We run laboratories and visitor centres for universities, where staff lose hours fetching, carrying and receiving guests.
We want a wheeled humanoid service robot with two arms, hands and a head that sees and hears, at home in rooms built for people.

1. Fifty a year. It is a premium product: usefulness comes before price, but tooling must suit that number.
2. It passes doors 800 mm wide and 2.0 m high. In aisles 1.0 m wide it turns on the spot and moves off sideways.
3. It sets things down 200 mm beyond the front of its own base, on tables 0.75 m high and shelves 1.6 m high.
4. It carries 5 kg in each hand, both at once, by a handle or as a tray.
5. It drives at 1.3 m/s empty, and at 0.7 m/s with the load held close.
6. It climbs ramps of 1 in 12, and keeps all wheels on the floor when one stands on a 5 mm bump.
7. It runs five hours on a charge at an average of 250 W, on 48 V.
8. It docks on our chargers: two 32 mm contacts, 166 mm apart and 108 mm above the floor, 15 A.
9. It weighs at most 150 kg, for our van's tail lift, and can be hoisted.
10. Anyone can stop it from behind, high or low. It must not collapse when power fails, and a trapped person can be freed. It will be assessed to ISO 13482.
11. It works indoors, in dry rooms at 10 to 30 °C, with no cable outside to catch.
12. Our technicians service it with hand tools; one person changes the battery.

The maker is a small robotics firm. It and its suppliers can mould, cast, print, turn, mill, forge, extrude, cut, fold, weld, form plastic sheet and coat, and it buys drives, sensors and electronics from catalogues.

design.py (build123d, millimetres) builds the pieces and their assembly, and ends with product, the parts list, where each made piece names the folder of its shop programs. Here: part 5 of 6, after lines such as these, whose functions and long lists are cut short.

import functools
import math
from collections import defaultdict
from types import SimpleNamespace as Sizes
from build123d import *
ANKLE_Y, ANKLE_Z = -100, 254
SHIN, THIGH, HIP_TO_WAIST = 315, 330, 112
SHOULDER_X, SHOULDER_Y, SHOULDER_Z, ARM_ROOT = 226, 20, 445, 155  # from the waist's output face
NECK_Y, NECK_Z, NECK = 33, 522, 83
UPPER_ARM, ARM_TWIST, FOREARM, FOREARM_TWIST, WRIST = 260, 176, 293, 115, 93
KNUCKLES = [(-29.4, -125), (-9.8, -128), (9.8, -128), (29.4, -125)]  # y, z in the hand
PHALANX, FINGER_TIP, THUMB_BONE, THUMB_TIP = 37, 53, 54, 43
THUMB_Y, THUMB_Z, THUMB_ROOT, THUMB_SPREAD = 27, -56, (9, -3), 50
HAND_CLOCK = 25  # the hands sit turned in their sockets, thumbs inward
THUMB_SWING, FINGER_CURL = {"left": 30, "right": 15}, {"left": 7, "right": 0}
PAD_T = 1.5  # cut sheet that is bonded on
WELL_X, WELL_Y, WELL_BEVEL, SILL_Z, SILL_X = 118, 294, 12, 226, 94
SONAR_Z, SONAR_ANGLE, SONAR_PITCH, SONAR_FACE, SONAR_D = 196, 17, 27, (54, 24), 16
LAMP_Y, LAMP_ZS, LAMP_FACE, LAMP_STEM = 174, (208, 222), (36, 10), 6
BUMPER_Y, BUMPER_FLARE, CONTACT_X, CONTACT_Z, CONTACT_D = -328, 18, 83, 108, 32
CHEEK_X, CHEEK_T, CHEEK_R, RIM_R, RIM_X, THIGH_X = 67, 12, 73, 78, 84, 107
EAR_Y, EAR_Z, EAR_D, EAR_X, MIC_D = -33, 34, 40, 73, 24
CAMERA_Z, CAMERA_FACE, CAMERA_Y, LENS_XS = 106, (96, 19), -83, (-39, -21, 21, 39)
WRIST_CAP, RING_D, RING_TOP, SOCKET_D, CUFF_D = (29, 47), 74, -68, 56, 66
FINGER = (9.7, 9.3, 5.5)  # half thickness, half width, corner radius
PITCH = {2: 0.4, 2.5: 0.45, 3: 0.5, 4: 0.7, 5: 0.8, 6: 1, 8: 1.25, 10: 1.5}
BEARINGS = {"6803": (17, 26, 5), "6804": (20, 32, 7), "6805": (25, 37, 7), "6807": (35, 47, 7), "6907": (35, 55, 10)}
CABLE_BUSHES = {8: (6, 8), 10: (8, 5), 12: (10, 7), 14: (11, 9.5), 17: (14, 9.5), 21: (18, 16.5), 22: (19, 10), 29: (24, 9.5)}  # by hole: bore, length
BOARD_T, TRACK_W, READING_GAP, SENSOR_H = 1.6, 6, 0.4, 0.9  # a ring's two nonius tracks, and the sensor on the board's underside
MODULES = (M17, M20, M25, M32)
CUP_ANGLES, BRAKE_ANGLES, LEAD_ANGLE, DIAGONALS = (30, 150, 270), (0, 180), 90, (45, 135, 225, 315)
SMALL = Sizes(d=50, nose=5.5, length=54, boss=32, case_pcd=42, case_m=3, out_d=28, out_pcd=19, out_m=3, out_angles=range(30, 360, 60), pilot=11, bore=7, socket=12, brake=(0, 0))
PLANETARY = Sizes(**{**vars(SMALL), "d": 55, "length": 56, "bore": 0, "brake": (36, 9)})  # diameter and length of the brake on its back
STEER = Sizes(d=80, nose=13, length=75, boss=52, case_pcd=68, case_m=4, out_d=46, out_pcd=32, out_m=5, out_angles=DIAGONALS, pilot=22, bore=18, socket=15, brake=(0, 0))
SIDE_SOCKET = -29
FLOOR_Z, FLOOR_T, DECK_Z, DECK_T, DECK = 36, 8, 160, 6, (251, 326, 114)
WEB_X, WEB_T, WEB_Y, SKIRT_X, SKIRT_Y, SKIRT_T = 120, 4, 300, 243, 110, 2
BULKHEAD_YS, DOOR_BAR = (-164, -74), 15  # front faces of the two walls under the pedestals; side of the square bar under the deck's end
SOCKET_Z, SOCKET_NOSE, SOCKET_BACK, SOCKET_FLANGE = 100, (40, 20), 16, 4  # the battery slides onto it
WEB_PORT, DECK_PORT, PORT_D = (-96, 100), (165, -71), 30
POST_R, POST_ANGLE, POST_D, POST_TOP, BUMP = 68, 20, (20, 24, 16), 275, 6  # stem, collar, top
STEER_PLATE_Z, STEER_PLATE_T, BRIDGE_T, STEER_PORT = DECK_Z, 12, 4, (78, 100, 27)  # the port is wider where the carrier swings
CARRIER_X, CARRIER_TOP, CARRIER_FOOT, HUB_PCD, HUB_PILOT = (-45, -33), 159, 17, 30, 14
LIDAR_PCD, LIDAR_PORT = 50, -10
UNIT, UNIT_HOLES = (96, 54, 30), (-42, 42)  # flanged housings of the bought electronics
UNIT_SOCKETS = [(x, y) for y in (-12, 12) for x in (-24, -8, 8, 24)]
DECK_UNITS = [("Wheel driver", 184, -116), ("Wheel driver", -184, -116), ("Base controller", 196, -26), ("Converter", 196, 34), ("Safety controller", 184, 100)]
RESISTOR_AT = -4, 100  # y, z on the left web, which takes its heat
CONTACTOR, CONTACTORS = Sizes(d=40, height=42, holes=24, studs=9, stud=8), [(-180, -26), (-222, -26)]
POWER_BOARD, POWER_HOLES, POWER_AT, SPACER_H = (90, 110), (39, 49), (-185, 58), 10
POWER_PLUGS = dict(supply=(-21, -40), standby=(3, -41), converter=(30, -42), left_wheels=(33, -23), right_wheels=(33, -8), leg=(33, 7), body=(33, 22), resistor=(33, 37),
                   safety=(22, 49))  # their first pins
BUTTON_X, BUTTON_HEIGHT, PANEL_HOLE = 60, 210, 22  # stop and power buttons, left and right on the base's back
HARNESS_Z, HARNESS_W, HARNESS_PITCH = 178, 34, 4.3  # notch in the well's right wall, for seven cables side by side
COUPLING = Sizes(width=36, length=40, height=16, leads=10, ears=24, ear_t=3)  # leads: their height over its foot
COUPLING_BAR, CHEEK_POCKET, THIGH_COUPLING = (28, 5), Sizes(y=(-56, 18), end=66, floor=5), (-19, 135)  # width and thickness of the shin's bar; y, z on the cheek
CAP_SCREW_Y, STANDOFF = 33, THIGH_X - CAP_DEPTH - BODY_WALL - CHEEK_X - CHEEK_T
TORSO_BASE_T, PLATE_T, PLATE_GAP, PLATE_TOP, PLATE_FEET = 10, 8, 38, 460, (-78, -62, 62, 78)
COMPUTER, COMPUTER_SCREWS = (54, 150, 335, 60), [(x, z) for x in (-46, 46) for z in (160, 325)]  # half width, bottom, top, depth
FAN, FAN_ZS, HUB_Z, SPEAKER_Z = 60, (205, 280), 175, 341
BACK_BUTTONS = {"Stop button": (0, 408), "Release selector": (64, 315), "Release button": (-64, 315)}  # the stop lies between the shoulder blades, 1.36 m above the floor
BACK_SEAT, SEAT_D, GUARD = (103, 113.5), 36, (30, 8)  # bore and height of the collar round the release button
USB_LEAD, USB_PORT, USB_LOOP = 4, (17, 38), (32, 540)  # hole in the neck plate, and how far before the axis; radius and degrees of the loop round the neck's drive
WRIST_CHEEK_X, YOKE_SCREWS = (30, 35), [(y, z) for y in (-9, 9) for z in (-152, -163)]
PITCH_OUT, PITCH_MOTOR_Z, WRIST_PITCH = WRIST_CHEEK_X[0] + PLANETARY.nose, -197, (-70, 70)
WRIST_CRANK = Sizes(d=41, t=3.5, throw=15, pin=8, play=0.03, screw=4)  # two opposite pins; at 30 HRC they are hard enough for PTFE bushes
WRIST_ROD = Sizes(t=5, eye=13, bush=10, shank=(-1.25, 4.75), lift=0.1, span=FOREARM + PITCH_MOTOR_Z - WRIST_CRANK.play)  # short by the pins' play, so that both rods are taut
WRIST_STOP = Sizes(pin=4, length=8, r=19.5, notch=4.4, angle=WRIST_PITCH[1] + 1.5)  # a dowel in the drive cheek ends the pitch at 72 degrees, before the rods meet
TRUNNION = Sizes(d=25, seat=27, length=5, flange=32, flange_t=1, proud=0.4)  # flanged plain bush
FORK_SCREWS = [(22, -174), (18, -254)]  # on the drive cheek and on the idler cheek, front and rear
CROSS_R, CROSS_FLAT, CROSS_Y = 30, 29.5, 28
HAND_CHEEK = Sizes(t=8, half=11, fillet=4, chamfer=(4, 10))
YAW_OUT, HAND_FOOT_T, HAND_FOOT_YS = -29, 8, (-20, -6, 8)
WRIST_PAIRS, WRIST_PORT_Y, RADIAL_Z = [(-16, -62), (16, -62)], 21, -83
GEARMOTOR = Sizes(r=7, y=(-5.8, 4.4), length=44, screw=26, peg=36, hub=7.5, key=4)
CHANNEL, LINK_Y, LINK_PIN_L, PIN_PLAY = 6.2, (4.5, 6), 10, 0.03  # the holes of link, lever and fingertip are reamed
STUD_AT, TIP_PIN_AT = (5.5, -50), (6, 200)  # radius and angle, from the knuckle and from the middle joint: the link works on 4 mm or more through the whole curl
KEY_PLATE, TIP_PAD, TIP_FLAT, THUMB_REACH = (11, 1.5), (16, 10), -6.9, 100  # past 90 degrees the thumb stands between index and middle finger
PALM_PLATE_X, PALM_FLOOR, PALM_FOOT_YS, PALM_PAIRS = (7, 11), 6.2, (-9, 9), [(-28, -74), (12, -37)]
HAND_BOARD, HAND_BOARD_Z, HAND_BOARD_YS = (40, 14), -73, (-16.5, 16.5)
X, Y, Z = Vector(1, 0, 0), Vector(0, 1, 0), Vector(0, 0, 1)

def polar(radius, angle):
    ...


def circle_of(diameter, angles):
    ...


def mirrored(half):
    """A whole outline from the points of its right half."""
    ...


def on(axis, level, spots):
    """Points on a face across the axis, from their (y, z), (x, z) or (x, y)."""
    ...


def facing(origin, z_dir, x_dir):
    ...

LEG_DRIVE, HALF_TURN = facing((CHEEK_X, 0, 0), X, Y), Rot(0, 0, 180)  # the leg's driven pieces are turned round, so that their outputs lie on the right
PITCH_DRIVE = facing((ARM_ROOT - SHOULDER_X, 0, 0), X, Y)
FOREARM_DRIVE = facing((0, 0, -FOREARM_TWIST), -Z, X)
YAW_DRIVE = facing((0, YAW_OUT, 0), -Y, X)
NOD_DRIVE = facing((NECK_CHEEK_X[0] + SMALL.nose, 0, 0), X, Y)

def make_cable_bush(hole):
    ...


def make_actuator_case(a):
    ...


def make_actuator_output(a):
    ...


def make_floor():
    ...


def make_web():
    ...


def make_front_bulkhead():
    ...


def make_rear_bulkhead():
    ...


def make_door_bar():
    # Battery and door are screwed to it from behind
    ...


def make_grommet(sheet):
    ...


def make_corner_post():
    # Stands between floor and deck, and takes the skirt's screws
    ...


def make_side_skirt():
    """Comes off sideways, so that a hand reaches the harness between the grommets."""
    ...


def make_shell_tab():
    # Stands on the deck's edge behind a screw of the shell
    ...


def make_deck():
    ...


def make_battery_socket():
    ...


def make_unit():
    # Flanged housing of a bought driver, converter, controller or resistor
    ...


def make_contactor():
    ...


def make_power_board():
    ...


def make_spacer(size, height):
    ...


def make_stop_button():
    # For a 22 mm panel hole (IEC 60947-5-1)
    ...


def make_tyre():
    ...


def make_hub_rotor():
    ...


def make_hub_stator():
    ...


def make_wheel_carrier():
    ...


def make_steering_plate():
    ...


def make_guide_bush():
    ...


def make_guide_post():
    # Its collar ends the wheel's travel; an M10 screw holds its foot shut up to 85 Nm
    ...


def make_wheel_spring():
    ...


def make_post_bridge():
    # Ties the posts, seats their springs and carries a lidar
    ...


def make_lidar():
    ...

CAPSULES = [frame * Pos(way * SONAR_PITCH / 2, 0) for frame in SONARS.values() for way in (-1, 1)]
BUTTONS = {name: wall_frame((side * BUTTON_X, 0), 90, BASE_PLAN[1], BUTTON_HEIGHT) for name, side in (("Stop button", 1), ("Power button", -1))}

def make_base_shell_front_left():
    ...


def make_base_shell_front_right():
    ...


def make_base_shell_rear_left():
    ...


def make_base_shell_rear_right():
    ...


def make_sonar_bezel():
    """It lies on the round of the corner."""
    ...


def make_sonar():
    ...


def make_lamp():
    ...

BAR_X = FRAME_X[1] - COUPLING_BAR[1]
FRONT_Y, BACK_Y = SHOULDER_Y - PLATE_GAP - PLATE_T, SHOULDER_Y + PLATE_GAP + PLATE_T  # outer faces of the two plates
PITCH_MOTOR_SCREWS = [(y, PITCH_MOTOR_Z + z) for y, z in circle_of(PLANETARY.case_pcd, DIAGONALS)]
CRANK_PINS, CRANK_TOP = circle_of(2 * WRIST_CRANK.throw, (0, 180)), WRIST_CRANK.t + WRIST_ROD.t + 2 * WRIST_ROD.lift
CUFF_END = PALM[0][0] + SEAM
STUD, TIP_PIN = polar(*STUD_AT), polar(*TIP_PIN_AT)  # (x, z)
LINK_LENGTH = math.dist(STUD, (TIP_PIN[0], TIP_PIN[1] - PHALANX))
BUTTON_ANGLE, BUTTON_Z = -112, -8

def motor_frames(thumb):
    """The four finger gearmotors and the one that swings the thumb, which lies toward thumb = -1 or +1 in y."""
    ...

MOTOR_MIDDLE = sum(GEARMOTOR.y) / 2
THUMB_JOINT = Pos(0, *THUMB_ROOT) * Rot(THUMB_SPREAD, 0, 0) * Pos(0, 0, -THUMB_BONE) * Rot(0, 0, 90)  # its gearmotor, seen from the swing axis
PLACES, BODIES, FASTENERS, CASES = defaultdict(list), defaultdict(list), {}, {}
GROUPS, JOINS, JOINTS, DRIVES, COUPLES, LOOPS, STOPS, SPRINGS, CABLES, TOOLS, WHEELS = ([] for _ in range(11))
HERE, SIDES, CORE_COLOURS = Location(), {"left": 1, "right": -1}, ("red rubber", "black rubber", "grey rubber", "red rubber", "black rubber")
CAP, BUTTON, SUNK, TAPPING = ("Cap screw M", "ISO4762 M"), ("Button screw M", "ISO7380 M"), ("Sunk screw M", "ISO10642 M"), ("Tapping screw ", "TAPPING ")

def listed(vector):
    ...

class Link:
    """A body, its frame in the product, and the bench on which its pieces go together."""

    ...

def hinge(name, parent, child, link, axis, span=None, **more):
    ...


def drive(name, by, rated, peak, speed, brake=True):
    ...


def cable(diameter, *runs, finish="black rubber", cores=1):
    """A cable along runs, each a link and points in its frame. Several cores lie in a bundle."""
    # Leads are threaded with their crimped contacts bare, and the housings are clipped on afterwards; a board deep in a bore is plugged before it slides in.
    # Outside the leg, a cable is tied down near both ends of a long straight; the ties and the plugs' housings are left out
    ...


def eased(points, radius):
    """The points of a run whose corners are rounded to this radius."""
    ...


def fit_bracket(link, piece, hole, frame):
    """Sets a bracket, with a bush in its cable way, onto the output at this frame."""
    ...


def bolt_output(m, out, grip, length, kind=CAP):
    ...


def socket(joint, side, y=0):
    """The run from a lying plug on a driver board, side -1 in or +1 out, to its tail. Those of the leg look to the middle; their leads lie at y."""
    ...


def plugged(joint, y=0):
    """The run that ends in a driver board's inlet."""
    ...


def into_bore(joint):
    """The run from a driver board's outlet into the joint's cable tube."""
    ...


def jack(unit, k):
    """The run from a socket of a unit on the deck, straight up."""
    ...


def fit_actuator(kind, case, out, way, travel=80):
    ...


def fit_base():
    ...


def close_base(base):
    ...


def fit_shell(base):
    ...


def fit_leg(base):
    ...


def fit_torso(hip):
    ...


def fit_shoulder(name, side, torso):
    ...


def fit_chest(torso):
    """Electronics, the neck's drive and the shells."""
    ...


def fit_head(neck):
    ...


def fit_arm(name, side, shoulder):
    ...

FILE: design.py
def fit_wrist(name, fork, cross, wrist):
    inner, outer = WRIST_CHEEK_X
    fit_bracket(fork, "Wrist yoke", 8, FOREARM_DRIVE)
    bolt_output(SMALL, fork.child(FOREARM_DRIVE), 8, 14)
    bench = fork.aside()
    bush_at = lambda side: facing((side * (inner - TRUNNION.proud), 0, -FOREARM), X * side, Y)
    plate = bench.put("Wrist drive cheek")
    bench.put("Trunnion bush", -X, 15, bush_at(1), "press", plate)
    bench.put("Stop pin", X, 15, facing((inner + 0.5, 0, WRIST_STOP.r - FOREARM), X, Y), "press", plate)
    case = bench.child(facing((PITCH_OUT, 0, PITCH_MOTOR_Z), X, Y))
    cranks = [case.child(body=name + " wrist crank"), bench.child(facing((PITCH_OUT, 0, -FOREARM), X, Y), cross.body)]
    hinge(name + " wrist pitch", fork, cranks[0], cranks[0], -Z, WRIST_PITCH)
    hinge(cross.body, fork, cross, cross, -X, WRIST_PITCH)
    drive(name + " wrist pitch", fit_actuator("Wrist actuator", case, cranks[0], -Z, 30), 11, 22, 200)
    bench.screw(SUNK, PLANETARY.case_m, 10, on(X, outer, PITCH_MOTOR_SCREWS), X)
    middle = cross.aside()
    middle.line(middle.put("Wrist cross"), 12, X * -PITCH_OUT, X)
    drive(name + " wrist yaw", fit_actuator("Wrist actuator", middle.child(YAW_DRIVE), wrist.child(YAW_DRIVE), -Z), 11, 22, 200)
    middle.screw(BUTTON, PLANETARY.case_m, 8, on(Y, 2 - CROSS_Y, circle_of(PLANETARY.case_pcd, DIAGONALS)), -Y)
    bench.bring(name + " wrist cross", middle, -X, 30)
    for crank in cranks:
        crank.put("Wrist crank", Z, 15)
        bolt_output(PLANETARY, crank, WRIST_CRANK.t, 8, SUNK)
    for place, (u, _) in zip(("rear", "front"), CRANK_PINS):
        level = WRIST_CRANK.t + WRIST_ROD.lift
        link = cranks[0].child(Pos(u, 0, level), f"{name} wrist {place} rod")
        lined = link.aside(Rot(0, 0, -90) * Pos(WRIST_CRANK.play / 2, 0) * (HERE if u > 0 else Pos(0, 0, WRIST_ROD.t) * Rot(180, 0, 0)))
        shank = lined.put("Wrist rod")
        for x in (0, WRIST_ROD.span):
            lined.put("Rod bush", Z, 15, Pos(x, 0), "press", shank)
        link.bring(link.body, lined, Z, 15)
        hinge(link.body, cranks[0], link, link, Z, WRIST_PITCH)
        LOOPS.append({"between": [link.body, cross.body], "at": cranks[1].point(u, 0, level + WRIST_ROD.t / 2), "axis": link.way(Z)})
    for crank in cranks:
        crank.step([crank.place("Rod screw", Pos(*p, CRANK_TOP)) for p in CRANK_PINS], Z, 20)
    fork.bring(name + " wrist drive", bench, X, 100)
    fork.screw(BUTTON, 4, 12, on(X, outer, YOKE_SCREWS), X)
    bench = fork.aside()
    bench.put("Trunnion bush", X, 15, bush_at(-1), "press", bench.put("Wrist idler cheek"))
    fork.bring(name + " wrist idler", bench, -X, 30)
    fork.screw(BUTTON, 4, 12, on(X, -outer, YOKE_SCREWS), -X)
    fork.put("Wrist fork front", -Y, 60)
    fork.put("Wrist fork rear", Y, 60)
    for side, spot in zip((1, -1), FORK_SCREWS):
        fork.screw(BUTTON, 3, 8, on(X, side * (outer + 3), mirrored([spot])), X * side)
    bench = wrist.aside()
    bench.line(bench.put("Wrist ring"), 8, Vector(0, WRIST_PORT_Y, RING_TOP), -Z)
    bench.put("Hand cheek", Z, 20)
    bench.screw(CAP, 4, 14, on(Z, RING_TOP + HAND_FOOT_T, [(0, y) for y in HAND_FOOT_YS]), Z)
    wrist.bring(name + " wrist ring", bench, -Y, 80)
    bolt_output(PLANETARY, wrist.child(YAW_DRIVE), HAND_CHEEK.t, 14)
    wrist.put("Wrist cap front", -Y, 50)
    wrist.put("Wrist cap rear", Y, 50)
    wrist.screw(TAPPING, 2.9, 13, on(Y, 3, WRIST_PAIRS), Y)


def fit_gearmotor(name, case, moving, way):
    pair = [case.place("Gearmotor case"), Link(moving.body, moving.frame).place("Gearmotor hub")]
    case.step(pair, way, 60)
    drive(name, pair, 0.6, 1.2, 120)  # its brake is the worm, which locks itself; 11 N at a fingertip slip its clutch
    return pair


def fit_key_plates(link, piece, axis, way):
    """Bonds a plate into each cheek of this piece; they come in through its fork, from this way."""
    bone = link.put(piece)
    plates = [link.put("Key plate", [axis * (-3 * side), way * 25], at=facing(axis * (side * CHANNEL), axis * side, X), joined="glue", to=bone) for side in (-1, 1)]
    return bone, plates


def fit_tip_pad(tip, copy, length):
    tip.put("Tip pad", -X, 10, facing((TIP_FLAT, 0, TIP_PAD[0] / 2 + 8 - length), -X, Y), "glue", copy)


def tip_curl(curl):
    """How far the crossed link turns a fingertip against its phalanx, and the way in which the link then lies."""
    stud, joint, (crank, angle) = Vector(STUD[0], 0, STUD[1]), Vector(0, 0, -PHALANX).rotate(Axis.Y, curl), TIP_PIN_AT
    span = stud - joint
    opening = math.degrees(math.acos((span.length ** 2 + crank ** 2 - LINK_LENGTH ** 2) / (2 * span.length * crank)))
    turn = angle - math.degrees(math.atan2(span.Z, span.X)) - opening
    return turn - curl, joint + Vector(TIP_PIN[0], 0, TIP_PIN[1]).rotate(Axis.Y, turn) - stud


def fit_finger(name, palm, frame, curl):
    bench, (bend, along) = palm.aside(frame), tip_curl(curl)
    bone = bench.child(Rot(0, curl, 0), name)
    tip = bone.child(Pos(0, 0, -PHALANX) * Rot(0, bend, 0), name + " tip")
    link = bench.child(Pos(STUD[0], LINK_Y[0], STUD[1]), name + " link")
    end = tip.put("Fingertip")
    fit_tip_pad(tip, end, FINGER_TIP)
    lever = tip.put("Tip lever", Z, 30, facing((0, GEARMOTOR.y[1], 0), -Y, X), "glue", end)
    pin = tip.put("Link pin", Y, 12, facing((TIP_PIN[0], LINK_Y[1] - LINK_PIN_L, TIP_PIN[1]), Y, X), "glue", lever)
    JOINS.append([pin, end, "glue"])
    pair = fit_gearmotor(name, bench, bone, Z)
    link.put("Finger link", Y, 10, facing((0, 0, 0), Y, along))
    lined = bone.aside()
    phalanx, plates = fit_key_plates(lined, "Phalanx", Y, -X)
    bone.bring(name + " phalanx", lined, [Z * 8, X * 30])
    key = bone.put("Knuckle key", Y, 25, joined="press", to=pair[1])
    bone.put("Finger pin", Y, 25, facing((0, -9, -PHALANX), Y, X), "glue", phalanx)
    bone.put("Finger pad", -X, 10, facing((PAD_T - FINGER[0], 0, -PHALANX / 2), -X, Y), "glue", phalanx)
    JOINS.extend([key, plate, "glue"] for plate in plates)
    palm.bring(name, bench, -X, 30)
    hinge(name, palm, bone, bone, Y, (-curl, 80 - curl))
    hinge(tip.body, bone, tip, tip, Y, (-1 - curl, 85 - curl))
    hinge(link.body, palm, link, link, Y, (-1 - 2 * curl, 100))
    LOOPS.append({"between": [link.body, tip.body], "at": tip.point(TIP_PIN[0], sum(LINK_Y) / 2, TIP_PIN[1]), "axis": tip.way(Y)})


def fit_hand(name, side, wrist):
    cuff = wrist.aside(Pos(0, 0, -WRIST))
    palm, toward = cuff.child(Rot(0, 0, 90 - 90 * side - side * HAND_CLOCK)), -side
    palm.line(palm.put("Palm frame"), 8, Z * CUFF_END, -Z)
    frames = motor_frames(toward)
    for finger, frame in zip(("index", "middle", "ring", "little")[::side], frames):
        fit_finger(f"{name} {finger}", palm, frame, FINGER_CURL[name])
    swing = toward * THUMB_SWING[name]
    thumb = Link(name + " thumb", palm.frame * Pos(0, toward * THUMB_Y, THUMB_Z) * Rot(0, 0, 90 - 90 * toward + swing))
    joint = thumb.child(THUMB_JOINT)
    tip = joint.child(body=name + " thumb tip")
    bone, root_plates = fit_key_plates(thumb, "Thumb", Z, -Y)
    pair = fit_gearmotor(tip.body, joint, tip, -Z)
    JOINS.append([pair[0], bone, "glue"])
    lined = tip.aside()
    end, plates = fit_key_plates(lined, "Thumb tip", Y, Z)
    fit_tip_pad(lined, end, THUMB_TIP)
    tip.bring(tip.body, lined, -Z, 30)
    key = tip.put("Knuckle key", Y, 25, joined="press", to=pair[1])
    JOINS.extend([key, plate, "glue"] for plate in plates)
    hub = Link(thumb.body, palm.frame * Pos(0, toward * THUMB_Y, THUMB_Z) * Rot(0, 0, swing) * Rot(90 * toward, 0, 0), thumb.steps)
    pair = fit_gearmotor(thumb.body, palm.child(frames[4]).on_bench(thumb), hub, Z)
    key = hub.put("Knuckle key", Y * toward, 25, joined="press", to=pair[1])
    JOINS.extend([key, plate, "glue"] for plate in root_plates)
    palm.bring(thumb.body, thumb, -X, 30)
    hinge(thumb.body, palm, thumb, thumb, Z * toward, (-THUMB_SWING[name], THUMB_REACH - THUMB_SWING[name]))
    hinge(tip.body, thumb, tip, tip, Y, (0, 70))
    palm.screw(CAP, 2.5, 8, [(f * Pos(PALM_PLATE_X[1], MOTOR_MIDDLE, GEARMOTOR.screw - 4)).position for f in frames], X)
    palm.step([palm.place("Hand spacer", facing((PALM_PLATE_X[0], y, HAND_BOARD_Z), -X, Y)) for y in HAND_BOARD_YS], -X, 10)
    palm.put("Hand board", -X, 20, facing((PALM_PLATE_X[0] - 3, 0, HAND_BOARD_Z), -X, Y))
    palm.screw(CAP, 2, 8, on(X, PALM_PLATE_X[0] - 3 - BOARD_T, [(y, HAND_BOARD_Z) for y in HAND_BOARD_YS]), -X)
    ring_copy = cuff.put("Hand cuff", Z, 20)
    cuff.line(ring_copy, 8, Z * (CUFF_END + CABLE_BUSHES[8][1]), -Z)
    palm.screw(CAP, 4, 12, on(Z, CUFF_END + 6, [(0, y) for y in PALM_FOOT_YS]), Z)
    button = Vector(*polar(1, BUTTON_ANGLE))
    cuff.put("Hand button", button, 15, Plane(button * (CUFF_D / 2 - 0.2) + Z * BUTTON_Z, z_dir=button).location, "glue", ring_copy)
    palm.put("Hand back " + name, X, 30)
    palm.put("Palm " + name, -X, 40)
    palm.screw(TAPPING, 2.2, 16, on(X, PALM_PLATE_X[0] - PALM_FLOOR, [(toward * y, z) for y, z in PALM_PAIRS]), -X)
    wrist.bring(name + " hand", cuff, -Z, 40)
    for way in (-1, 1):
        wrist.screw(CAP, 4, 10, [Vector(0, way * (RING_D / 2 - 5), RADIAL_Z)], Y * way)
    TOOLS.append({"on": ring_copy, "at": palm.point(-25, 0, -80), "payload_kg": 5})
    board = PALM_PLATE_X[0] - 3 - BOARD_T
    cable(2.5, (Link(name + " wrist cross", wrist.frame), (0, YAW_OUT + PLANETARY.length + PLANETARY.brake[1] - 5, PLANETARY.socket), (0, 37.5, 10)),
          (wrist, (0, 40.5, 1), (0, 39.5, -14), (0, 36.5, -38), (0, 34.5, -48), (0, 25, -58), (0, WRIST_PORT_Y + 0.5, -69), (0, WRIST_PORT_Y - 1, -79), (0, 14, -91), (0, 2, -99)),
          (palm, (-0.8, 0, -12), (-1, 0, -30), (-10, 0, -46), (-12, 0, -60), (-6, 0, -70), (board, 0, HAND_BOARD_Z)))
    for y, z in KNUCKLES:
        cable(0.7, (palm, (board, 0.36 * y, HAND_BOARD_Z - 4), (-3, 0.5 * y, HAND_BOARD_Z - 4), (-9, 0.75 * y, HAND_BOARD_Z - 9), (-GEARMOTOR.r, 0.9 * y, z + 36)), cores=3)
    cable(0.7, (palm, (board, -toward * 9, HAND_BOARD_Z + 4), (-4, -toward * 9, HAND_BOARD_Z + 4), (-9, -toward * 10, THUMB_Z - 7), (-GEARMOTOR.r, -toward * 10, THUMB_Z)), cores=3)
    cable(0.7, (palm, (board, toward * 9, HAND_BOARD_Z + 4), (-4, toward * 13, HAND_BOARD_Z + 4)), (thumb, (0, 0, -13), (0, 7, -13), (0, 14, -13)), cores=3)
    cable(0.7, (cuff, button * (CUFF_D / 2 - 9.2) + Z * BUTTON_Z, button * 16 + Z * BUTTON_Z), (palm, (2.6, 0, -9), (1.8, 0, -14), (1.8, 0, -31), (-2, -toward * 9, -42), (-11, -toward * 14, -52),
          (-7, -toward * 15, HAND_BOARD_Z + 6), (board, -toward * 15, HAND_BOARD_Z + 5)), cores=2)


# ================================================================ cables
def hybrid(*runs):
    """Two leads of 0.75 mm2 for each pole of the 48 V, and one for CAN and the brakes' release; loose, so that they bend and twist easily."""
    cable(1.6, *runs, cores=5)


def wire_arm(name, shoulder, arm, elbow, forearm, fork, cross):
    """From board to board, through each hollow joint; beyond the elbow one thinner cable does."""
    pitch, roll, twist, bend = (f"{name} {joint}" for joint in ("shoulder pitch", "shoulder roll", "arm twist", "elbow"))
    back, plug = PITCH_OUT - PLANETARY.length - PLANETARY.brake[1] + 5, PITCH_MOTOR_Z + PLANETARY.socket  # in the socket of the wrist's pitch actuator
    hybrid(into_bore(pitch), (shoulder.child(PITCH_DRIVE), (0, 0, -40), (0, 0, 4)), (shoulder, (-54, 3, 0), (-44, 20, -2), (-41, 39, -10), (-35, 50, -21), (-28, 53.5, -22)), plugged(roll))
    hybrid(into_bore(roll), (arm, (0, 0, 0), (0, -34, 0), (0, -48, -3), (0, -52.4, -14), (0, -52, -40), (0, -51.6, -56), (0, -47.5, -67), (0, -41, -77), (0, -31, -79), (-2, -12, -82),
                             (-6, 12, -88), (-14, 24, -94), (-21, 21, -96.5)), plugged(twist))
    hybrid(into_bore(twist), (elbow, (0, 0, 130), (0, 0, 72), (-6, 0, 50), (-21, 0, 37), (-36, 0, 36), (-45.5, -4, 24), (-47.5, -8, 0), (-46, -13, -19), (-42, -21, -21)), plugged(bend))
    beside = lambda y: [(-21, y, -50), (-31, y, -60), (-33, y, -76), (-29, y, -85), (4 - SMALL.d / 2, y, -FOREARM_TWIST - SIDE_SOCKET)]  # to the twist actuator's socket
    cable(3, into_bore(bend), (forearm, (0, 0, 0), (37, 0, 1), (46, 0, -10), (44, 0, -33), (35, 0, -45), (24, -1, -48.5), (14, -2, -48.5), (-6, -3, -48.5), *beside(-2)))
    cable(3, (forearm, *beside(2)[::-1], (-10, 2, -49.5), (-2, 0, -55), (0, 0, -64), (0, 0, -100)),
          (fork, (0, 0, -130), (-4, -8, -146), (-13, -18, -158), (-23, -18.5, -169), (-26, -9, -174), (-31, -3, -174.5), (-38, -2, -177), (-38, -2, -183.5), (-32, -2, plug), (back, -2, plug)))
    cable(2.5, (fork, (back, 2, plug), (-31, 2, plug - 1), (-37.5, 1, -195), (-39, 0, -216), (-40, 0, -250), (-42.5, 0, -285), (-36, 0, -FOREARM)), (cross, (4 - PLANETARY.d / 2, 0, 0)))


def ports(side, a, b):
    """The run from above the deck, down through its grommet and in through the web's; a, b: the place in the bundle."""
    (x, y), (v, z) = DECK_PORT, WEB_PORT
    return [*((side * (x + b), y + a, DECK_Z + rise) for rise in (44, 14, -20)), (side * (x - 9 + 0.7 * b), (y + v) / 2 + a, z + 12 - 0.7 * b),
            (side * (WEB_X + 12), v + a, z - b), (side * (WEB_X - 16), v + a, z - b)]


def crossing(a, b):
    """From the right side of the deck to the left, between the bulkheads."""
    half = lambda side: [*ports(side, a, b), (side * 78, WEB_PORT[0] - 12 + a, WEB_PORT[1] + 8 - b), (side * 42, WEB_PORT[0] - 36 + a, WEB_PORT[1] + 26 - b)]
    return half(-1) + half(1)[::-1]


def board_plug(name, shift=-3.6):
    """The run from a plug of the power board, straight up; shift: from its first pin."""
    u, v = POWER_PLUGS[name]
    return [(POWER_AT[0] + u + shift, POWER_AT[1] + v, DECK_Z + SPACER_H + BOARD_T + rise) for rise in (0, 42)]


def over(start, end, rise=16):
    """An arch between two runs that end upward."""
    return [*start, (Vector(start[-1]) + Vector(end[-1])) / 2 + Z * rise, *reversed(end)]


def wire_base(base):
    left_driver, right_driver, controller, converter, safety = DECK_UNITS
    back = BULKHEAD_YS[1] - SOCKET_BACK
    battery = lambda x, z, a, b: [(x, back, z), (x - 4, back - 20, z), (-42, back - 28 + a, z), (-78, back - 12 + a, z), *ports(-1, a, b)[::-1]]
    stud = lambda k, way, u=0: [(CONTACTORS[k][0] + u, CONTACTORS[k][1] + way * CONTACTOR.studs, DECK_Z + CONTACTOR.height + rise) for rise in (CONTACTOR.stud * (not u), 32)]
    cable(6, (base, *over(stud(0, -1), battery(-14, SOCKET_Z + 5, 3.2, -5.6), 24)), finish="red rubber")
    cable(6, (base, *over(board_plug("supply", 0), battery(-6, SOCKET_Z + 5, -3.2, -5.6), 70)))
    cable(6, (base, *over(stud(0, 1), stud(1, -1), 20)), finish="red rubber")
    cable(6, (base, *over(stud(1, 1), board_plug("supply", -7.2), 24)), finish="red rubber")
    for way, shift in ((-1, 0), (1, 3)):  # from ahead of the contactors, and from between them for the precharge
        cable(1.8, (base, *over(stud(0, way, 4.5), board_plug("standby", shift))), finish="red rubber")
    leftward = lambda start, a, b, rise=16: over(start, crossing(a, b)[::-1], rise)
    coils = [[(x - 12, y, DECK_Z + CONTACTOR.height + rise) for rise in (0, 14)] for x, y in CONTACTORS]
    cable(3, (base, *over(leftward(coils[0], -7.8, 5.2, 28), jack(safety, 1), 40)), finish="yellow rubber")
    cable(3, (base, *over(*coils, 10)), finish="yellow rubber")
    cable(2.5, (base, *over(jack(safety, 2), jack(controller, 6), 24)), finish="yellow rubber")
    cable(2.5, (base, *over(jack(safety, 3), jack(controller, 2), 36)), finish="grey rubber")
    cable(5, (base, *over(board_plug("right_wheels"), jack(right_driver, 5), 64)))
    for d, plug, place, unit, k in ((5, "left_wheels", (-6.6, 0.2), left_driver, 5), (4, "converter", (-1.4, 0.2), converter, 0), (4, "safety", (0, 9.4), safety, 0)):
        cable(d, (base, *over(leftward(board_plug(plug), *place, 28), jack(unit, k), 28)))
    y, z = (at + u for at, u in zip(RESISTOR_AT, UNIT_SOCKETS[4]))
    cable(3.5, (base, *leftward(board_plug("resistor"), -4, 5.4, 40)[:-4], (WEB_X + 44, -70, z - 8), (WEB_X + 52, y - 22, z), (WEB_X + 42, y, z), (WEB_X + UNIT[2] - 5, y, z)))
    cable(4, (base, *over(jack(converter, 2), jack(controller, 6))))
    cable(2.5, (base, *over(jack(controller, 2), jack(left_driver, 6))), finish="grey rubber")
    cable(2.5, (base, *over(leftward(jack(right_driver, 6), 7.4, 0.2), jack(controller, 0))), finish="grey rubber")
    for sx, finish in ((1, "red rubber"), (-1, "black rubber")):
        cable(3, (base, (sx * CONTACT_X, -310, CONTACT_Z), (sx * CONTACT_X, -280, CONTACT_Z), (10 + 12 * sx, -200, SOCKET_Z), (10 + 4 * sx, -150, SOCKET_Z - 4), (10 + 4 * sx, back, SOCKET_Z - 4)), finish=finish)

    front, rear = -WELL_Y - 16, WELL_Y + 16
    inside = lambda sx, sy: [(sx * 138, sy * 120, 240), (sx * 136, sy * 230, 225), (sx * 134, sy * 296, 205)]
    stop, power = ([(frame * Pos(0, 0, -22)).position, Vector(1.1 * frame.position.X, 303, BUTTON_HEIGHT), Vector(1.4 * frame.position.X, 304, BUTTON_HEIGHT)] for frame in BUTTONS.values())
    cable(1.2, (base, *stop, (112, rear - 2, 214), *[(x + 4, y, z + 10) for x, y, z in inside(1, 1)[:0:-1]], (148, 150, 236), *jack(safety, 4)[::-1]), cores=4)
    cable(1, (base, *power, (-112, rear - 2, 214), *[(x - 4, y, z + 10) for x, y, z in inside(-1, 1)[::-1]], (-166, -40, 240), *battery(0, SOCKET_Z - 6, 3.6, 5.4)[::-1]), cores=2)
    cable(3, (base, *jack(controller, 1), *inside(1, -1), (140, -302, SONAR_Z), (CAPSULES[2] * Pos(0, 0, -14)).position))
    cable(3, (base, *jack(controller, 1), *[(x - 4, y, z + 4) for x, y, z in inside(1, -1)], (110, front, 200), (-110, front, 200), (-138, -303, SONAR_Z), (CAPSULES[1] * Pos(0, 0, -14)).position))
    for a, b in (CAPSULES[:2], CAPSULES[2:]):
        cable(1.5, (base, *[(frame * Pos(u, 0, w)).position for frame, u, w in ((a, 4, -14), (a, 13.5, -19), (b, -4, -14))]))
    lidar = lambda s: [(s * 150, -s * 180, 250), (s * 170, -s * 194, 253), (s * 180, -s * 200, 266), (s * 180.6, -s * 201.6, POST_TOP + BRIDGE_T)]
    cable(4, (base, *jack(controller, 3), (160, -110, 256), *lidar(1)))
    cable(4, (base, *jack(controller, 5), (150, 60, 250), *inside(1, 1)[1:], (110, rear, 190), (-110, rear, 190), (-131, 292, 200), (-133, 230, 235), (-140, 196, 246), *lidar(-1)[1:]))
    lamp = lambda sx, sy: [(sx * 238, sy * 130, 222), (sx * 246, sy * 150, 222), (sx * 246.5, sy * (LAMP_Y - 8), LAMP_ZS[1]), (sx * 248, sy * LAMP_Y, LAMP_ZS[1])]
    for sx, start in ((1, jack(controller, 7)), (-1, over(jack(controller, 7), crossing(0, 5.4)))):
        cable(1.2, (base, *start, (sx * 206, -90, 232), *lamp(sx, -1)), cores=2)
        cable(1.2, (base, *lamp(sx, -1)[::-1], *lamp(sx, 1)), cores=2)
        for sy in (-1, 1):
            cable(1.2, (base, lamp(sx, sy)[-1], (sx * 244, sy * LAMP_Y, sum(LAMP_ZS) / 2), (sx * 248, sy * LAMP_Y, LAMP_ZS[0])), cores=2)

def wire_leg(base, ankle, shin, thigh, hip, torso):
    """The leg's 48 V and CAN go from board to board; the upper body's 48 V, the computer's cable and the stop cable pass them by.

    All seven go through each joint's lined hollow shaft, and are parted at a coupling in the shin and one on the thigh. Only the ankle's cap, the couplings,
    the boards' plugs and the waist's flange hold them; between these they lie loose and bowed, so that each joint's twist spreads over 250 to 450 mm."""
    ankle, shin, thigh, hip = (link.child(HALF_TURN) for link in (ankle, shin, thigh, hip))
    knee, crown, drop = shin.child(Pos(0, 0, SHIN)), thigh.child(Pos(0, 0, THIGH)), DECK_Z - ANKLE_Z
    crossed = lambda unit, k, a, b, y: over(jack(unit, k), crossing(a, b)) + [(-158, -84, 224), (-141, y, 210)]
    fused = lambda plug, shift, x, z: board_plug(plug, shift) + [(x - 6, 30, z + 34), (x, -20, z + 12), (x / 2 - 67, -68, z)]
    # Source, colour, where it plugs into the leg's boards, and where into the chest hub
    leads = [(crossed(DECK_UNITS[2], 4, 3.2, 0.2, -110), "blue", None, -8), (crossed(DECK_UNITS[4], 5, 7.4, 4.6, -105), "yellow", None, 5.9),
             (jack(DECK_UNITS[1], 7) + [(-146, -102, 222), (-137, -102, 200)], "grey", -13.6, 10.1), (fused("leg", -7.2, -137, 189), "red", 3.6, None), (fused("leg", 0, -132, 189), "black", -3.6, None),
             (fused("body", -7.2, -137, 184), "red", None, 21.7), (fused("body", 0, -132, 184), "black", None, 26.3)]
    mouth, shin_x, thigh_x = COUPLING.length / 2 - 6, BAR_X - COUPLING.leads, CHEEK_X + CHEEK_POCKET.floor + COUPLING.leads
    aside, level = -THIGH_COUPLING[0], THIGH_COUPLING[1]
    for k, ((source, colour, pin, x), (v, u)) in enumerate(zip(leads, [*circle_of(2 * HARNESS_PITCH, (0, 60, 300)), (0, 0), *circle_of(2 * HARNESS_PITCH, (240, 120, 180))])):
        y, finish = HARNESS_PITCH * (3 - k), colour + " rubber"  # side by side, and six round one in the bores
        # Runs from a joint's axis, up (way 1) or down (-1) its link
        outer_end = lambda way, w: [(60, v, w), (73, v, w), (84, (y + 3 * v) / 4, w + way * 4.5), (88.5, (y + v) / 2, w + way * 15.5), (88.5, y, way * 34)]
        inner_end = lambda way: [(-24, v, way * u), (-38, v, way * u), (-47.5, (y + 3 * v) / 4, way * (u + 4.5)), (-51.5, (y + v) / 2, way * (u + 15.5)), (-49, y, way * 34)]
        over_rim = lambda way: [(-44.4, y, way * 50), (-43.7, y, way * 59)]
        in_shin = lambda way: [*over_rim(way), (-39, y, way * 78), (-19, y, way * 104), (shin_x - 2, y, way * 126), (shin_x, y, way * (SHIN / 2 - mouth - 6)), (shin_x, y, way * (SHIN / 2 - mouth))]
        on_thigh = lambda way, bow, reach: [(90, y + bow / 4, way * 58), (92, y + bow, way * (reach + 24) / 2), (thigh_x + 2, y + aside + 2, way * (reach - 34)), (thigh_x, y + aside, way * (reach - mouth - 6)),
                                            (thigh_x, y + aside, way * (reach - mouth))]
        from_deck = [(base, *source, (-129, ANKLE_Y + 1 - y, HARNESS_Z + 1), (-114, ANKLE_Y - y, HARNESS_Z)), (ankle, (98, y, drop + 20), (88.5, y, drop + 36), *outer_end(-1, u)[::-1])]
        from_knee = thigh, *outer_end(1, -u), *on_thigh(1, 24, level)
        to_hip = crown, *on_thigh(-1, 34, THIGH - level)[::-1], *outer_end(-1, u)[::-1]
        to_hub = [(hip, *over_rim(1), (-38, y, 69), (-26, y, 73), (-11, y / 2 + v / 2, 77), (u, v, 90), (u, v, 100), (u, v, 150)),
                  (torso, (-u, -v, 88), (-u, -v, 98), (-y, -4, 114), (3 - y, -22, 122), (x, -58, 130), *hub_jack(x, -1)[::-1])]
        if pin is None:
            runs = [[*from_deck, (shin, *inner_end(1), *in_shin(1))], [(knee, *in_shin(-1)[::-1], *inner_end(-1)[::-1]), from_knee], [to_hip, (hip, *inner_end(1)), *to_hub]]
        else:
            arch_in = lambda way: [(-24, v, way * u), (-36, v, way * u), (-44.5, v - 3, way * (3 * u + pin) / 4), (-47.5, v / 2 - 10, way * (u + 3 * pin) / 4)]  # between the bore and a board's plug
            leaving = lambda way: [(-48, 9, way * (pin + 3.5)), (-48.5, y, way * (pin + 18))]
            runs = [[*from_deck, (shin, *arch_in(1)), plugged("ankle", pin)], [socket("ankle", 1, pin), (shin, *leaving(1), *in_shin(1))],
                    [(knee, *in_shin(-1)[::-1], *leaving(-1)[::-1]), plugged("knee", pin)], [socket("knee", 1, pin), (knee, *arch_in(-1)[::-1]), from_knee],
                    [to_hip, (hip, *arch_in(1)), plugged("hip", pin)], *[[socket("hip", 1, pin), (hip, *leaving(1)), *to_hub]] * bool(x)]
        for run in runs:
            cable(4, *run, finish=finish)


def hub_jack(x, way):
    """The run from a socket in the chest hub's upper (way 1) or lower (-1) row."""
    face = FRONT_Y - UNIT[2]
    return [(x, face + y, HUB_Z + way * z) for y, z in ((5, 12), (0, 12.3), (-8, 16), (-11.5, 25))]


def wire_torso(torso, neck, head):
    port, yaw = lambda x: (x, BACK_Y - PLATE_T - 40, COMPUTER[2] - 7), NECK_Z - SMALL.length
    upward = lambda x: hub_jack(x, 1)
    hybrid((torso, *hub_jack(-24, -1), (-32, -55, 128), (-35, -20, 122), (-36, 8, 117), (-36, 30, 109), (-35, 27, 97.5)), plugged("waist"))
    (x, z), (x_key, z_key), (x_release, _), tail = *BACK_BUTTONS.values(), BACK_SEAT[1] - 22
    cable(4, (torso, *upward(-5.9), (-2, -62, 330), (2, -40, 400), (4, 10, 412), (x, 60, z), (x, tail, z)), finish="yellow rubber")
    cable(4, (torso, *upward(10.1), (26, -64, 320), (22, -40, 372), (20, 0, 396), (22, 56, 392), (34, 77, 382), (56, 76, 374), (x_key + 2, 73, 350), (x_key, 73, z_key + 12), (x_key, 80, z_key + 2), (x_key, tail, z_key)))
    across = [(x_key - 4, tail, z_key + 4), (x_key - 6, 84, z_key + 8), (48, 84, 336), (30, 88, 368)]
    cable(1.2, (torso, *across, *[(x_release + x_key - u, v, w) for u, v, w in across[::-1]]), cores=2)
    cable(4, (torso, *upward(5.9), (16, -62, 330), (16, -40, 385), (14, -10, 378), (12, 16, 352), port(12)), finish="blue rubber")
    cable(1.2, (torso, port(-12), (-12, 24, 352), (-8, 52, 376), (-2, 73, 376), (0, 76, SPEAKER_Z + 24)), cores=2)
    cable(1.2, (torso, port(-36), (-32, 26, 354), (-24, 56, 372), (-28, 76, 370), (-33, 78, 342), (-27, 75, 320), (-22, 74, FAN_ZS[1] + FAN / 2)), cores=2)
    cable(1.2, (torso, (FAN / 2, 74, FAN_ZS[1] - 12), (40, 74, 250), (40, 74, 235), (FAN / 2, 74, FAN_ZS[0] + 12)), cores=2)
    for name, side in SIDES.items():
        hybrid((torso, *upward(side * 24), (side * 42, -60, 320), (side * 24, -36, 392), (side * 28, -10, 402), (side * 56, SHOULDER_Y - side * 25, SHOULDER_Z - 34)), plugged(name + " shoulder pitch"))
    cable(3, (torso, *upward(-10.3), (-12, -62, 330), (-10, -40, 392), (-8, -6, 404), (-4, NECK_Y + 8, 436), (-2, NECK_Y + 12, yaw + 5)))
    cable(2.5, (torso, (2.5, NECK_Y + 12, yaw + 5), (3, NECK_Y + 12.5, yaw - 4), (5, NECK_Y + 8, yaw - 15), (1, NECK_Y + 1.4, yaw - 8), (0, NECK_Y + 1.4, yaw + 4), (0, NECK_Y + 1.4, NECK_Z)),
          (neck, (0, 1.4, 14 - NECK), (-10, 2, -50), (-31, 0, -28), (-37, 0, -8), (-35, 0, 8), (NOD_DRIVE.position.X - SMALL.length + 5, 0, 12)))
    # The camera's ready-made lead passes beside the yaw actuator and lies round it in a loose loop, which opens and closes as the neck turns; it is tied to the bracket
    (radius, wrap), before = USB_LOOP, NECK_Y - USB_PORT[1]
    loop = [(*polar(radius, -90 - a), yaw + 16 + 42 * (a - 45) / (wrap - 45)) for a in range(45, wrap + 1, 45)]
    cable(USB_LEAD, (torso, port(36), (36, 18, 350), (20, 6, 400), (3, before, yaw - 24), (2, before, yaw - 4), (-6, before + 2, yaw + 9), *[(u, NECK_Y + v, w) for u, v, w in loop]),
          (neck, (24, 23, -73), (32, -3, -66), (21, -21, -52), (8, -31, -26), (4, -34, 6)), (head, *eased([(0, -36, 50), (0, -30, CAMERA_Z), (0, CAMERA_Y + 22, CAMERA_Z)], 14)))
    for side in (-1, 1):  # a screened lead from each microphone to the computer
        cable(2, (torso, port(-12 + side * 3), (side * 3 - 12, 20, 356), (side * 2 - 4, 26, 400), (side * 1.1, NECK_Y - 1.2, yaw - 20), (side * 1.1, NECK_Y - 1.2, yaw + 4), (side * 1.1, NECK_Y - 1.2, NECK_Z)),
              (neck, (side * 1.1, -1.2, 14 - NECK), (side * 2 - 8, -14, -52), (side * 2 - 10, -29, -20), (side * 2 - 10, -32, 6)),
              (head, (side * 20 - 4, -37, 28), (side * 46, EAR_Y - 1, EAR_Z), (side * (EAR_X - 4), EAR_Y, EAR_Z)))


def lay_out():
    """Places every copy, and returns the order of assembly."""
    base = fit_base()
    fit_shell(base)
    ankle, shin, thigh, hip = fit_leg(base)
    close_base(base)
    torso = fit_torso(hip)
    shoulders = {name: fit_shoulder(name, side, torso) for name, side in SIDES.items()}
    neck = fit_chest(torso)
    head = fit_head(neck)
    for name, side in SIDES.items():
        fit_hand(name, side, fit_arm(name, side, shoulders[name]))
    wire_base(base)
    wire_leg(base, ankle, shin, thigh, hip, torso)
    wire_torso(torso, neck, head)
    return GROUPS + base.steps


def show(*steps):
    pose = {joint: 0 for _, moves in steps for joint in moves}
    return [{"move": (pose := pose | moves), "seconds": seconds} for seconds, moves in steps]


def copies(name, piece):
    return [where * piece for where in PLACES[name]]


# ================================================================ what each piece is
BLUE, WHITE, BLACK, GLOSS = "#2f7fd8 paint", "white paint", "black paint", "#111214 plastic"
ALU, STRONG_ALU, STEEL = "aluminium 6061-T6", "aluminium 7075-T6", "mild steel S235"


def made(material, finish, *names, **more):
    return {name: {"folder": name.lower().replace(" ", "_"), "material": material, "finish": finish, **more} for name in names}


def bought(what, finish, material, grams, **more):
    return {"bought": what, "finish": finish, "material": material, "grams": grams, **more}


def threads(size, spots, way, depth):
    return [{"male": False, "d": size, "pitch": PITCH[size], "from": listed(p), "to": listed(p + way * depth)} for p in spots]


def module_pieces(m):
    size, grams = f" {m.size}", m.grams
    reducer = f"hollow strain wave reducer, size {m.size}, {m.ratio - 1}:1, with crossed-roller bearing"
    motor = f"frameless servo motor {m.stator} x {m.stack}, {m.stack + 2 * m.heads} long over the winding heads, 48 V, {m.motor_nm} Nm rated, {m.nm_per_amp} Nm/A, {m.amps} A peak"
    seal = "shaft seal, slim series G, {} x {} x {}, NBR"
    brake = f"spring-applied brake {m.brake_d} x {m.brake_l}, 48 V 5 W, {round(1.5 * m.motor_nm, 1)} Nm"
    return {
        **made(ALU, "anodised aluminium", "Housing" + size, "End cup" + size),
        **made("alloy steel 42CrMo4", "steel", "Rotor shaft" + size),
        **made("stainless steel 304", "stainless steel", "Cable tube" + size),
        **made("FR4", "green plastic", "Driver board" + size),
        "Reducer ring" + size: bought(reducer, "steel", "steel", round(0.4 * grams["reducer"])),
        "Reducer output" + size: bought(reducer, "steel", "steel", round(0.45 * grams["reducer"]), threads=threads(m.out_m, on(Z, 0, circle_of(m.out_pcd, m.out_angles)), -Z, 2.4 * m.out_m)),
        "Wave generator" + size: bought(reducer, "steel", "steel", round(0.15 * grams["reducer"])),
        "Stator" + size: bought(motor, "copper", "steel", grams["stator"]),
        "Rotor" + size: bought(motor, "nickel", "steel", grams["rotor"]),
        "Brake" + size: bought(brake, "blackened steel", "steel", round(0.85 * grams["brake"])),
        "Brake disc" + size: bought(brake, "steel", "steel", round(0.15 * grams["brake"])),
        "Shaft seal" + size: bought(seal.format(m.shaft, m.seal, m.seal_w), "black rubber", "rubber NBR", 1),
        "Inner seal" + size: bought(seal.format(*m.nose), "black rubber", "rubber NBR", 1),
        "Tube bush" + size: bought(f"polymer plain bush {m.tube[0]} x {m.tube_bush} x 3", "dark grey plastic", "POM", 0.3),
        "Wave spring" + size: bought(f"wave spring for a {m.race} mm bearing, 0.8 fitted, 1.8 free", "steel", "spring steel", 1),
        "Rotor magnet" + size: bought(f"axial encoder magnet ring {m.tube[0] + 4 * TRACK_W + 4}, master and nonius track", "dark grey plastic", "steel", m.size // 2 + 7),
        "Output magnet" + size: bought(f"axial encoder magnet ring {m.tube[0] + 2 * TRACK_W + 3} on a hub, master and nonius track", "dark grey plastic", "steel", m.size // 5 + 2),
    }


def actuator_pieces(kind, a, what, grams):
    face = lambda z, way: threads(a.case_m, on(Z, z, circle_of(a.case_pcd, DIAGONALS)), way, 3 * a.case_m)
    return {kind + " case": bought(what, "dark grey paint", "aluminium", round(0.8 * grams), threads=face(-a.nose, -Z) + face(-a.length, Z)),
            kind + " output": bought(what, "steel", "steel", round(0.2 * grams), threads=threads(a.out_m, on(Z, 0, circle_of(a.out_pcd, a.out_angles)), -Z, 3 * a.out_m))}


def piece_list():
    hub_motor = "hub servo motor 5.5 inch, 48 V 200 W, with encoder, tyre and a spring-applied brake of 3.5 Nm"
    gearmotor = "micro servo motor 14 x 10 with worm gear, 24 V 3 W, with a slip clutch of 1.5 Nm between worm wheel and hub, encoder on the hub, and driver"
    stop = "emergency stop button 22 mm, two normally closed contacts, 60 V DC 1 A"
    unit = lambda what, grams: bought(what, "dark grey paint", "aluminium", grams)
    panel_thread = lambda male, to: [{"male": male, "d": PANEL_HOLE, "pitch": 1.5, "from": [0, 0, 0], "to": [0, 0, to]}]
    return {
        **made(STEEL, BLACK, "Floor", "Web", "Front bulkhead", "Rear bulkhead", "Door bar", "Corner post", "Side skirt", "Shell tab", "Deck"),
        **made(STEEL, "zinc steel", "Post bridge", "Bearing cap"),
        **made("steel C45", "blackened steel", "Guide post"),
        **made("spring steel", "blackened steel", "Wheel spring"),
        **made("alloy steel 42CrMo4", "steel", "Wrist crank", "Wrist rod"),
        **made("phosphor bronze", "bronze", "Guide bush"),
        **made("stainless steel 304", "stainless steel", "Finger link", "Tip lever", "Key plate"),
        **made(ALU, BLACK, "Wheel carrier", "Thigh bridge", "Hip block", "Waist flange"),
        **made(STRONG_ALU, BLACK, "Drive pedestal", "Idler pedestal", "Drive cheek", "Idler cheek", "Idler hub"),
        **made(ALU, "anodised aluminium", "Steering plate", "Shin frame", "Torso base", "Torso front plate", "Torso back plate", "Shoulder plate", "Neck plate", "Neck bracket",
               "Head bracket", "Wrist yoke"),
        **made(STRONG_ALU, "anodised aluminium", "Shoulder bracket", "Upper cheek", "Elbow bracket", "Hand cheek", "Palm frame"),
        **made(STRONG_ALU, BLUE, "Forearm cheek", "Wrist drive cheek"),
        **made(ALU, BLUE, "Upper arm", "Wrist ring", "Wrist idler cheek"),
        **made(STRONG_ALU, WHITE, "Wrist cross"),
        **made(ALU, WHITE, "Hand cuff"),
        **made("PA12", BLUE, "Base shell front left", "Base shell front right", "Base shell rear left", "Base shell rear right", "Knee cap", "Chest shell", "Back shell",
               "Flank left", "Flank right", "Helmet front", "Helmet rear", "Shoulder fork front", "Shoulder fork rear", "Elbow fork left", "Elbow fork right", "Wrist fork front",
               "Wrist fork rear", "Shoulder lid", "Elbow lid", "Wrist cap front", "Wrist cap rear"),
        **made("PA12", WHITE, "Side panel", "Sonar bezel", "Hip ring", "Belly front", "Belly rear", "Neck trim front", "Neck trim rear",
               "Shoulder collar", "Shoulder drum front", "Shoulder drum rear", "Elbow cover front", "Elbow cover rear", "Hand back left", "Hand back right", "Palm left", "Palm right"),
        **made("PA12", "white plastic", "Phalanx", "Fingertip", "Thumb", "Thumb tip"),
        **made("PA12", BLACK, "Bumper", "Battery door", "Ankle cap", "Hip disc", "Belly trim", "Flank insert left", "Flank insert right", "Chest band"),
        **made("ABS", BLUE, "Thigh cover"),
        **made("ABS", "white plastic", "Shin cover front", "Shin cover rear", "Shin panel", "Thigh rim"),
        **made("resin", GLOSS, "Visor"),
        **made("rubber EPDM", "black rubber", "Neck sleeve"),
        **made("rubber", "white rubber", "Finger pad", "Tip pad"),
        **made("FR4", "green plastic", "Power board", "Hand board"),
        **{name: piece for m in MODULES for name, piece in module_pieces(m).items()},
        **{f"{race} ring {number}": {"bought": f"BEARING {number}"} if number in ("6803", "6804", "6805") else
           bought("ball bearing {}-2RS, {} x {} x {}".format(number, *sizes), "steel", "steel", round(sizes[1] * sizes[2] * (sizes[1] - sizes[0]) / 270))
           for number, sizes in BEARINGS.items() for race in ("Inner", "Outer")},
        **actuator_pieces("Actuator", SMALL, "hollow strain wave servo actuator, size 11, 101:1, 48 V 40 W, 8.9 Nm average and 11 Nm peak, with brake, encoders and CAN driver with release input", 390),
        **actuator_pieces("Wrist actuator", PLANETARY, "planetary servo actuator 55 x 56, 36:1, 48 V 60 W, 11 Nm rated and 22 Nm peak, with a spring-applied brake 36 x 9 of 0.5 Nm on the motor, "
                          "motor and output encoders and CAN driver with release input", 450),
        **actuator_pieces("Steering", STEER, "hollow steering actuator, bore 18, 50:1, 48 V 100 W, with absolute encoder and CAN driver", 1100),
        "Hub stator": bought(hub_motor, "steel", "steel", 540, threads=threads(5, on(Z, CARRIER_X[1], circle_of(HUB_PCD, DIAGONALS)), Z, 14)),
        "Hub rotor": bought(hub_motor, "#2b2b2b paint", "steel", 1600),
        "Tyre": bought(hub_motor, "black rubber", "rubber", 400),
        "Gearmotor case": bought(gearmotor, "dark grey paint", "steel", 21, threads=threads(2.5, [Vector(GEARMOTOR.r, MOTOR_MIDDLE, GEARMOTOR.screw - 4)], -X, 6)),
        "Gearmotor hub": bought(gearmotor, "brass", "brass", 2),
        "Knuckle key": bought("square key steel 4 x 4 x 18, DIN 6880", "steel", "steel", 2.2),
        "Finger pin": {"bought": "ISO2338 3x18"},
        "Link pin": {"bought": "ISO2338 2x10"},
        "Trunnion bush": bought("flanged polymer plain bush 25 x 27 x 5, flange 32 x 1", "dark grey plastic", "POM", 0.9),
        "Rod screw": bought("flanged button head screw M4 x 8, ISO 7380-2", "zinc steel", "steel", 1.4, threads=[{**threads(4, [Vector()], -Z, 8)[0], "male": True}]),
        "Rod bush": bought("steel-backed PTFE plain bush 8 x 10 x 5, ISO 3547, for 140 MPa at low speed", "bronze", "bronze", 1),
        "Stop pin": {"bought": "ISO2338 4x8"},
        "Deck grommet": bought("rubber grommet, bore 24, for a hole of 30 in 6 mm plate", "black rubber", "rubber EPDM", 3),
        "Web grommet": bought("rubber grommet, bore 24, for a hole of 30 in 4 mm plate", "black rubber", "rubber EPDM", 2.6),
        **{f"Cable bush {hole}": bought(f"nylon cable bush {bore} x {hole} x {length}", "white plastic", "PA6", round((hole ** 2 - bore ** 2) * length / 1120, 2))
           for hole, (bore, length) in CABLE_BUSHES.items()},
        "Lead sleeve": bought("silicone insulating sleeve 2.6 x 0.3, cut to 6", "white rubber", "silicone", 0.02),
        "Standoff": bought(f"hexagon standoff M3 x {STANDOFF}, male and female", "brass", "brass", 4.8,
                           threads=[{**threads(3, [Vector()], -Z, 6)[0], "male": True}, *threads(3, [Z * STANDOFF], -Z, 8)]),
        "Board spacer": bought("nylon spacer 3.2 x 6 x 10", "white plastic", "PA6", 0.25),
        "Hand spacer": bought("nylon spacer 2.2 x 4 x 3", "white plastic", "PA6", 0.03),
        "Battery": bought("cased lithium battery pack 48 V 30 Ah, with protection board, thermistor, 60 A fuse, switch input and diode at the charging inlet", "dark grey paint", "aluminium", 11000),
        "Battery socket": bought("blind-mate panel connector with guide nose and contacts that float 2 mm, 60 V, 2 x 60 A, 2 x 15 A and 4 signals", "black plastic", "PA6", 55),
        "Harness coupling": bought("latched in-line plug and socket with flange and cable grips, crimp contacts that clip in, 60 V, 4 x 40 A and 18 signals", "black plastic", "PA6", 45),
        "Wheel driver": unit("two-channel servo driver, 48 V 2 x 15 A, CAN", 220),
        "Base controller": unit("base controller with inertial sensor, fused outputs, CAN and Ethernet, 24 V 8 W", 180),
        "Converter": unit("DC converter 48 V to 24 V 10 A", 260),
        "Braking resistor": unit("braking chopper with resistor, 56 V 100 W", 240),
        "Safety controller": unit("two-channel safety controller with radio stop receiver, delayed outputs, contactor feedback, reset, and speed and position monitoring over CAN, 48 V 4 W", 260),
        "Contactor": bought("DC contactor 48 V 80 A with mirror contact, coil 48 V 3 W", "black plastic", "PA6", 130),
        "Chest hub": unit("fused distribution hub, 48 V 30 A and 24 V 5 A, CAN, Ethernet and selector inputs", 160),
        "Computer": bought("embedded GPU computer, 24 V 60 W", "dark grey paint", "aluminium", 1300, threads=threads(4, on(Y, BACK_Y - PLATE_T, COMPUTER_SCREWS), -Y, 10)),
        "Fan": bought("fan 60 x 15 with finger guard, 24 V 2 W", "black plastic", "PBT", 40),
        "Speaker": bought("speaker 48 mm, 4 ohm 5 W", "black plastic", "ABS", 60),
        "Camera": bought("depth camera bar, USB 3 with a type C socket, 5 V 3 W", GLOSS, "aluminium", 75),
        "Microphone": bought("microphone capsule with grille 24 mm, 5 V", "dark grey plastic", "ABS", 4),
        "Lidar": bought("dome lidar, 360 degrees, 24 V 7 W", GLOSS, "aluminium", 265, threads=threads(4, on(Z, 0, circle_of(LIDAR_PCD, DIAGONALS)), Z, 10)),
        "Sonar": bought("ultrasonic range sensor 16 mm, 24 V 0.3 W", BLUE, "aluminium", 4),
        "Lamp": bought("LED marker lamp 36 x 10, 24 V 0.5 W", "white plastic", "PC", 1),
        "Charging contact": bought("docking contact 32 mm, 60 V 15 A", "blackened steel", "brass", 40),
        "Hand button": bought("push button 7 mm, 24 V 50 mA", "black plastic", "ABS", 1),
        "Stop button": bought(stop, "red plastic", "PA6", 40, threads=panel_thread(True, -22)),
        "Power button": bought("latching push button 22 mm, 60 V DC 1 A", "stainless steel", "stainless steel", 30, threads=panel_thread(True, -22)),
        "Release selector": bought("key-operated coded selector switch 22 mm, off and 20 positions, key free only at off, 60 V DC 2 A", "stainless steel", "stainless steel", 55, threads=panel_thread(True, -22)),
        "Release button": bought("momentary push button 22 mm, 60 V DC 2 A", "stainless steel", "stainless steel", 30, threads=panel_thread(True, -22)),
        "Panel nut": bought("panel nut M22 x 1.5", "black plastic", "PA6", 3, threads=panel_thread(False, 5)),
        **FASTENERS,
    }


if __name__ == "__main__":
    order = lay_out()
    assembly = Compound(children=[
        *copies("Floor", make_floor()),  # Floor
        *copies("Web", make_web()),  # Web
        *copies("Front bulkhead", make_front_bulkhead()),  # Front bulkhead
        *copies("Rear bulkhead", make_rear_bulkhead()),  # Rear bulkhead
        *copies("Door bar", make_door_bar()),  # Door bar
        *copies("Corner post", make_corner_post()),  # Corner post
        *copies("Deck", make_deck()),  # Deck
        *copies("Shell tab", make_shell_tab()),  # Shell tab
        *copies("Deck grommet", make_grommet(DECK_T)),  # Deck grommet
        *copies("Web grommet", make_grommet(WEB_T)),  # Web grommet
        *copies("Battery socket", make_battery_socket()),  # Battery socket
        *copies("Wheel driver", make_unit()),  # Wheel driver
        *copies("Base controller", make_unit()),  # Base controller
        *copies("Converter", make_unit()),  # Converter
        *copies("Safety controller", make_unit()),  # Safety controller
        *copies("Contactor", make_contactor()),  # Contactor
        *copies("Braking resistor", make_unit()),  # Braking resistor
        *copies("Side skirt", make_side_skirt()),  # Side skirt
        *copies("Board spacer", make_spacer(3, SPACER_H)),  # Board spacer
        *copies("Power board", make_power_board()),  # Power board
        *copies("Steering plate", make_steering_plate()),  # Steering plate
        *copies("Guide bush", make_guide_bush()),  # Guide bush
        *copies("Steering case", make_actuator_case(STEER)),  # Steering case
        *copies("Steering output", make_actuator_output(STEER)),  # Steering output
        *copies("Guide post", make_guide_post()),  # Guide post
        *copies("Wheel spring", make_wheel_spring()),  # Wheel spring
        *copies("Post bridge", make_post_bridge()),  # Post bridge
        *copies("Wheel carrier", make_wheel_carrier()),  # Wheel carrier
        *copies("Cable bush 14", make_cable_bush(14)),  # Cable bush 14
        *copies("Hub stator", make_hub_stator()),  # Hub stator
        *copies("Hub rotor", make_hub_rotor()),  # Hub rotor
        *copies("Tyre", make_tyre()),  # Tyre
        *copies("Lidar", make_lidar()),  # Lidar
        *copies("Base shell front left", make_base_shell_front_left()),  # Base shell front left
        *copies("Base shell front right", make_base_shell_front_right()),  # Base shell front right
        *copies("Base shell rear left", make_base_shell_rear_left()),  # Base shell rear left
        *copies("Base shell rear right", make_base_shell_rear_right()),  # Base shell rear right
        *copies("Lamp", make_lamp()),  # Lamp
        *copies("Sonar", make_sonar()),  # Sonar
        *copies("Sonar bezel", make_sonar_bezel()),  # Sonar bezel
        *copies("Stop button", make_stop_button()),  # Stop button
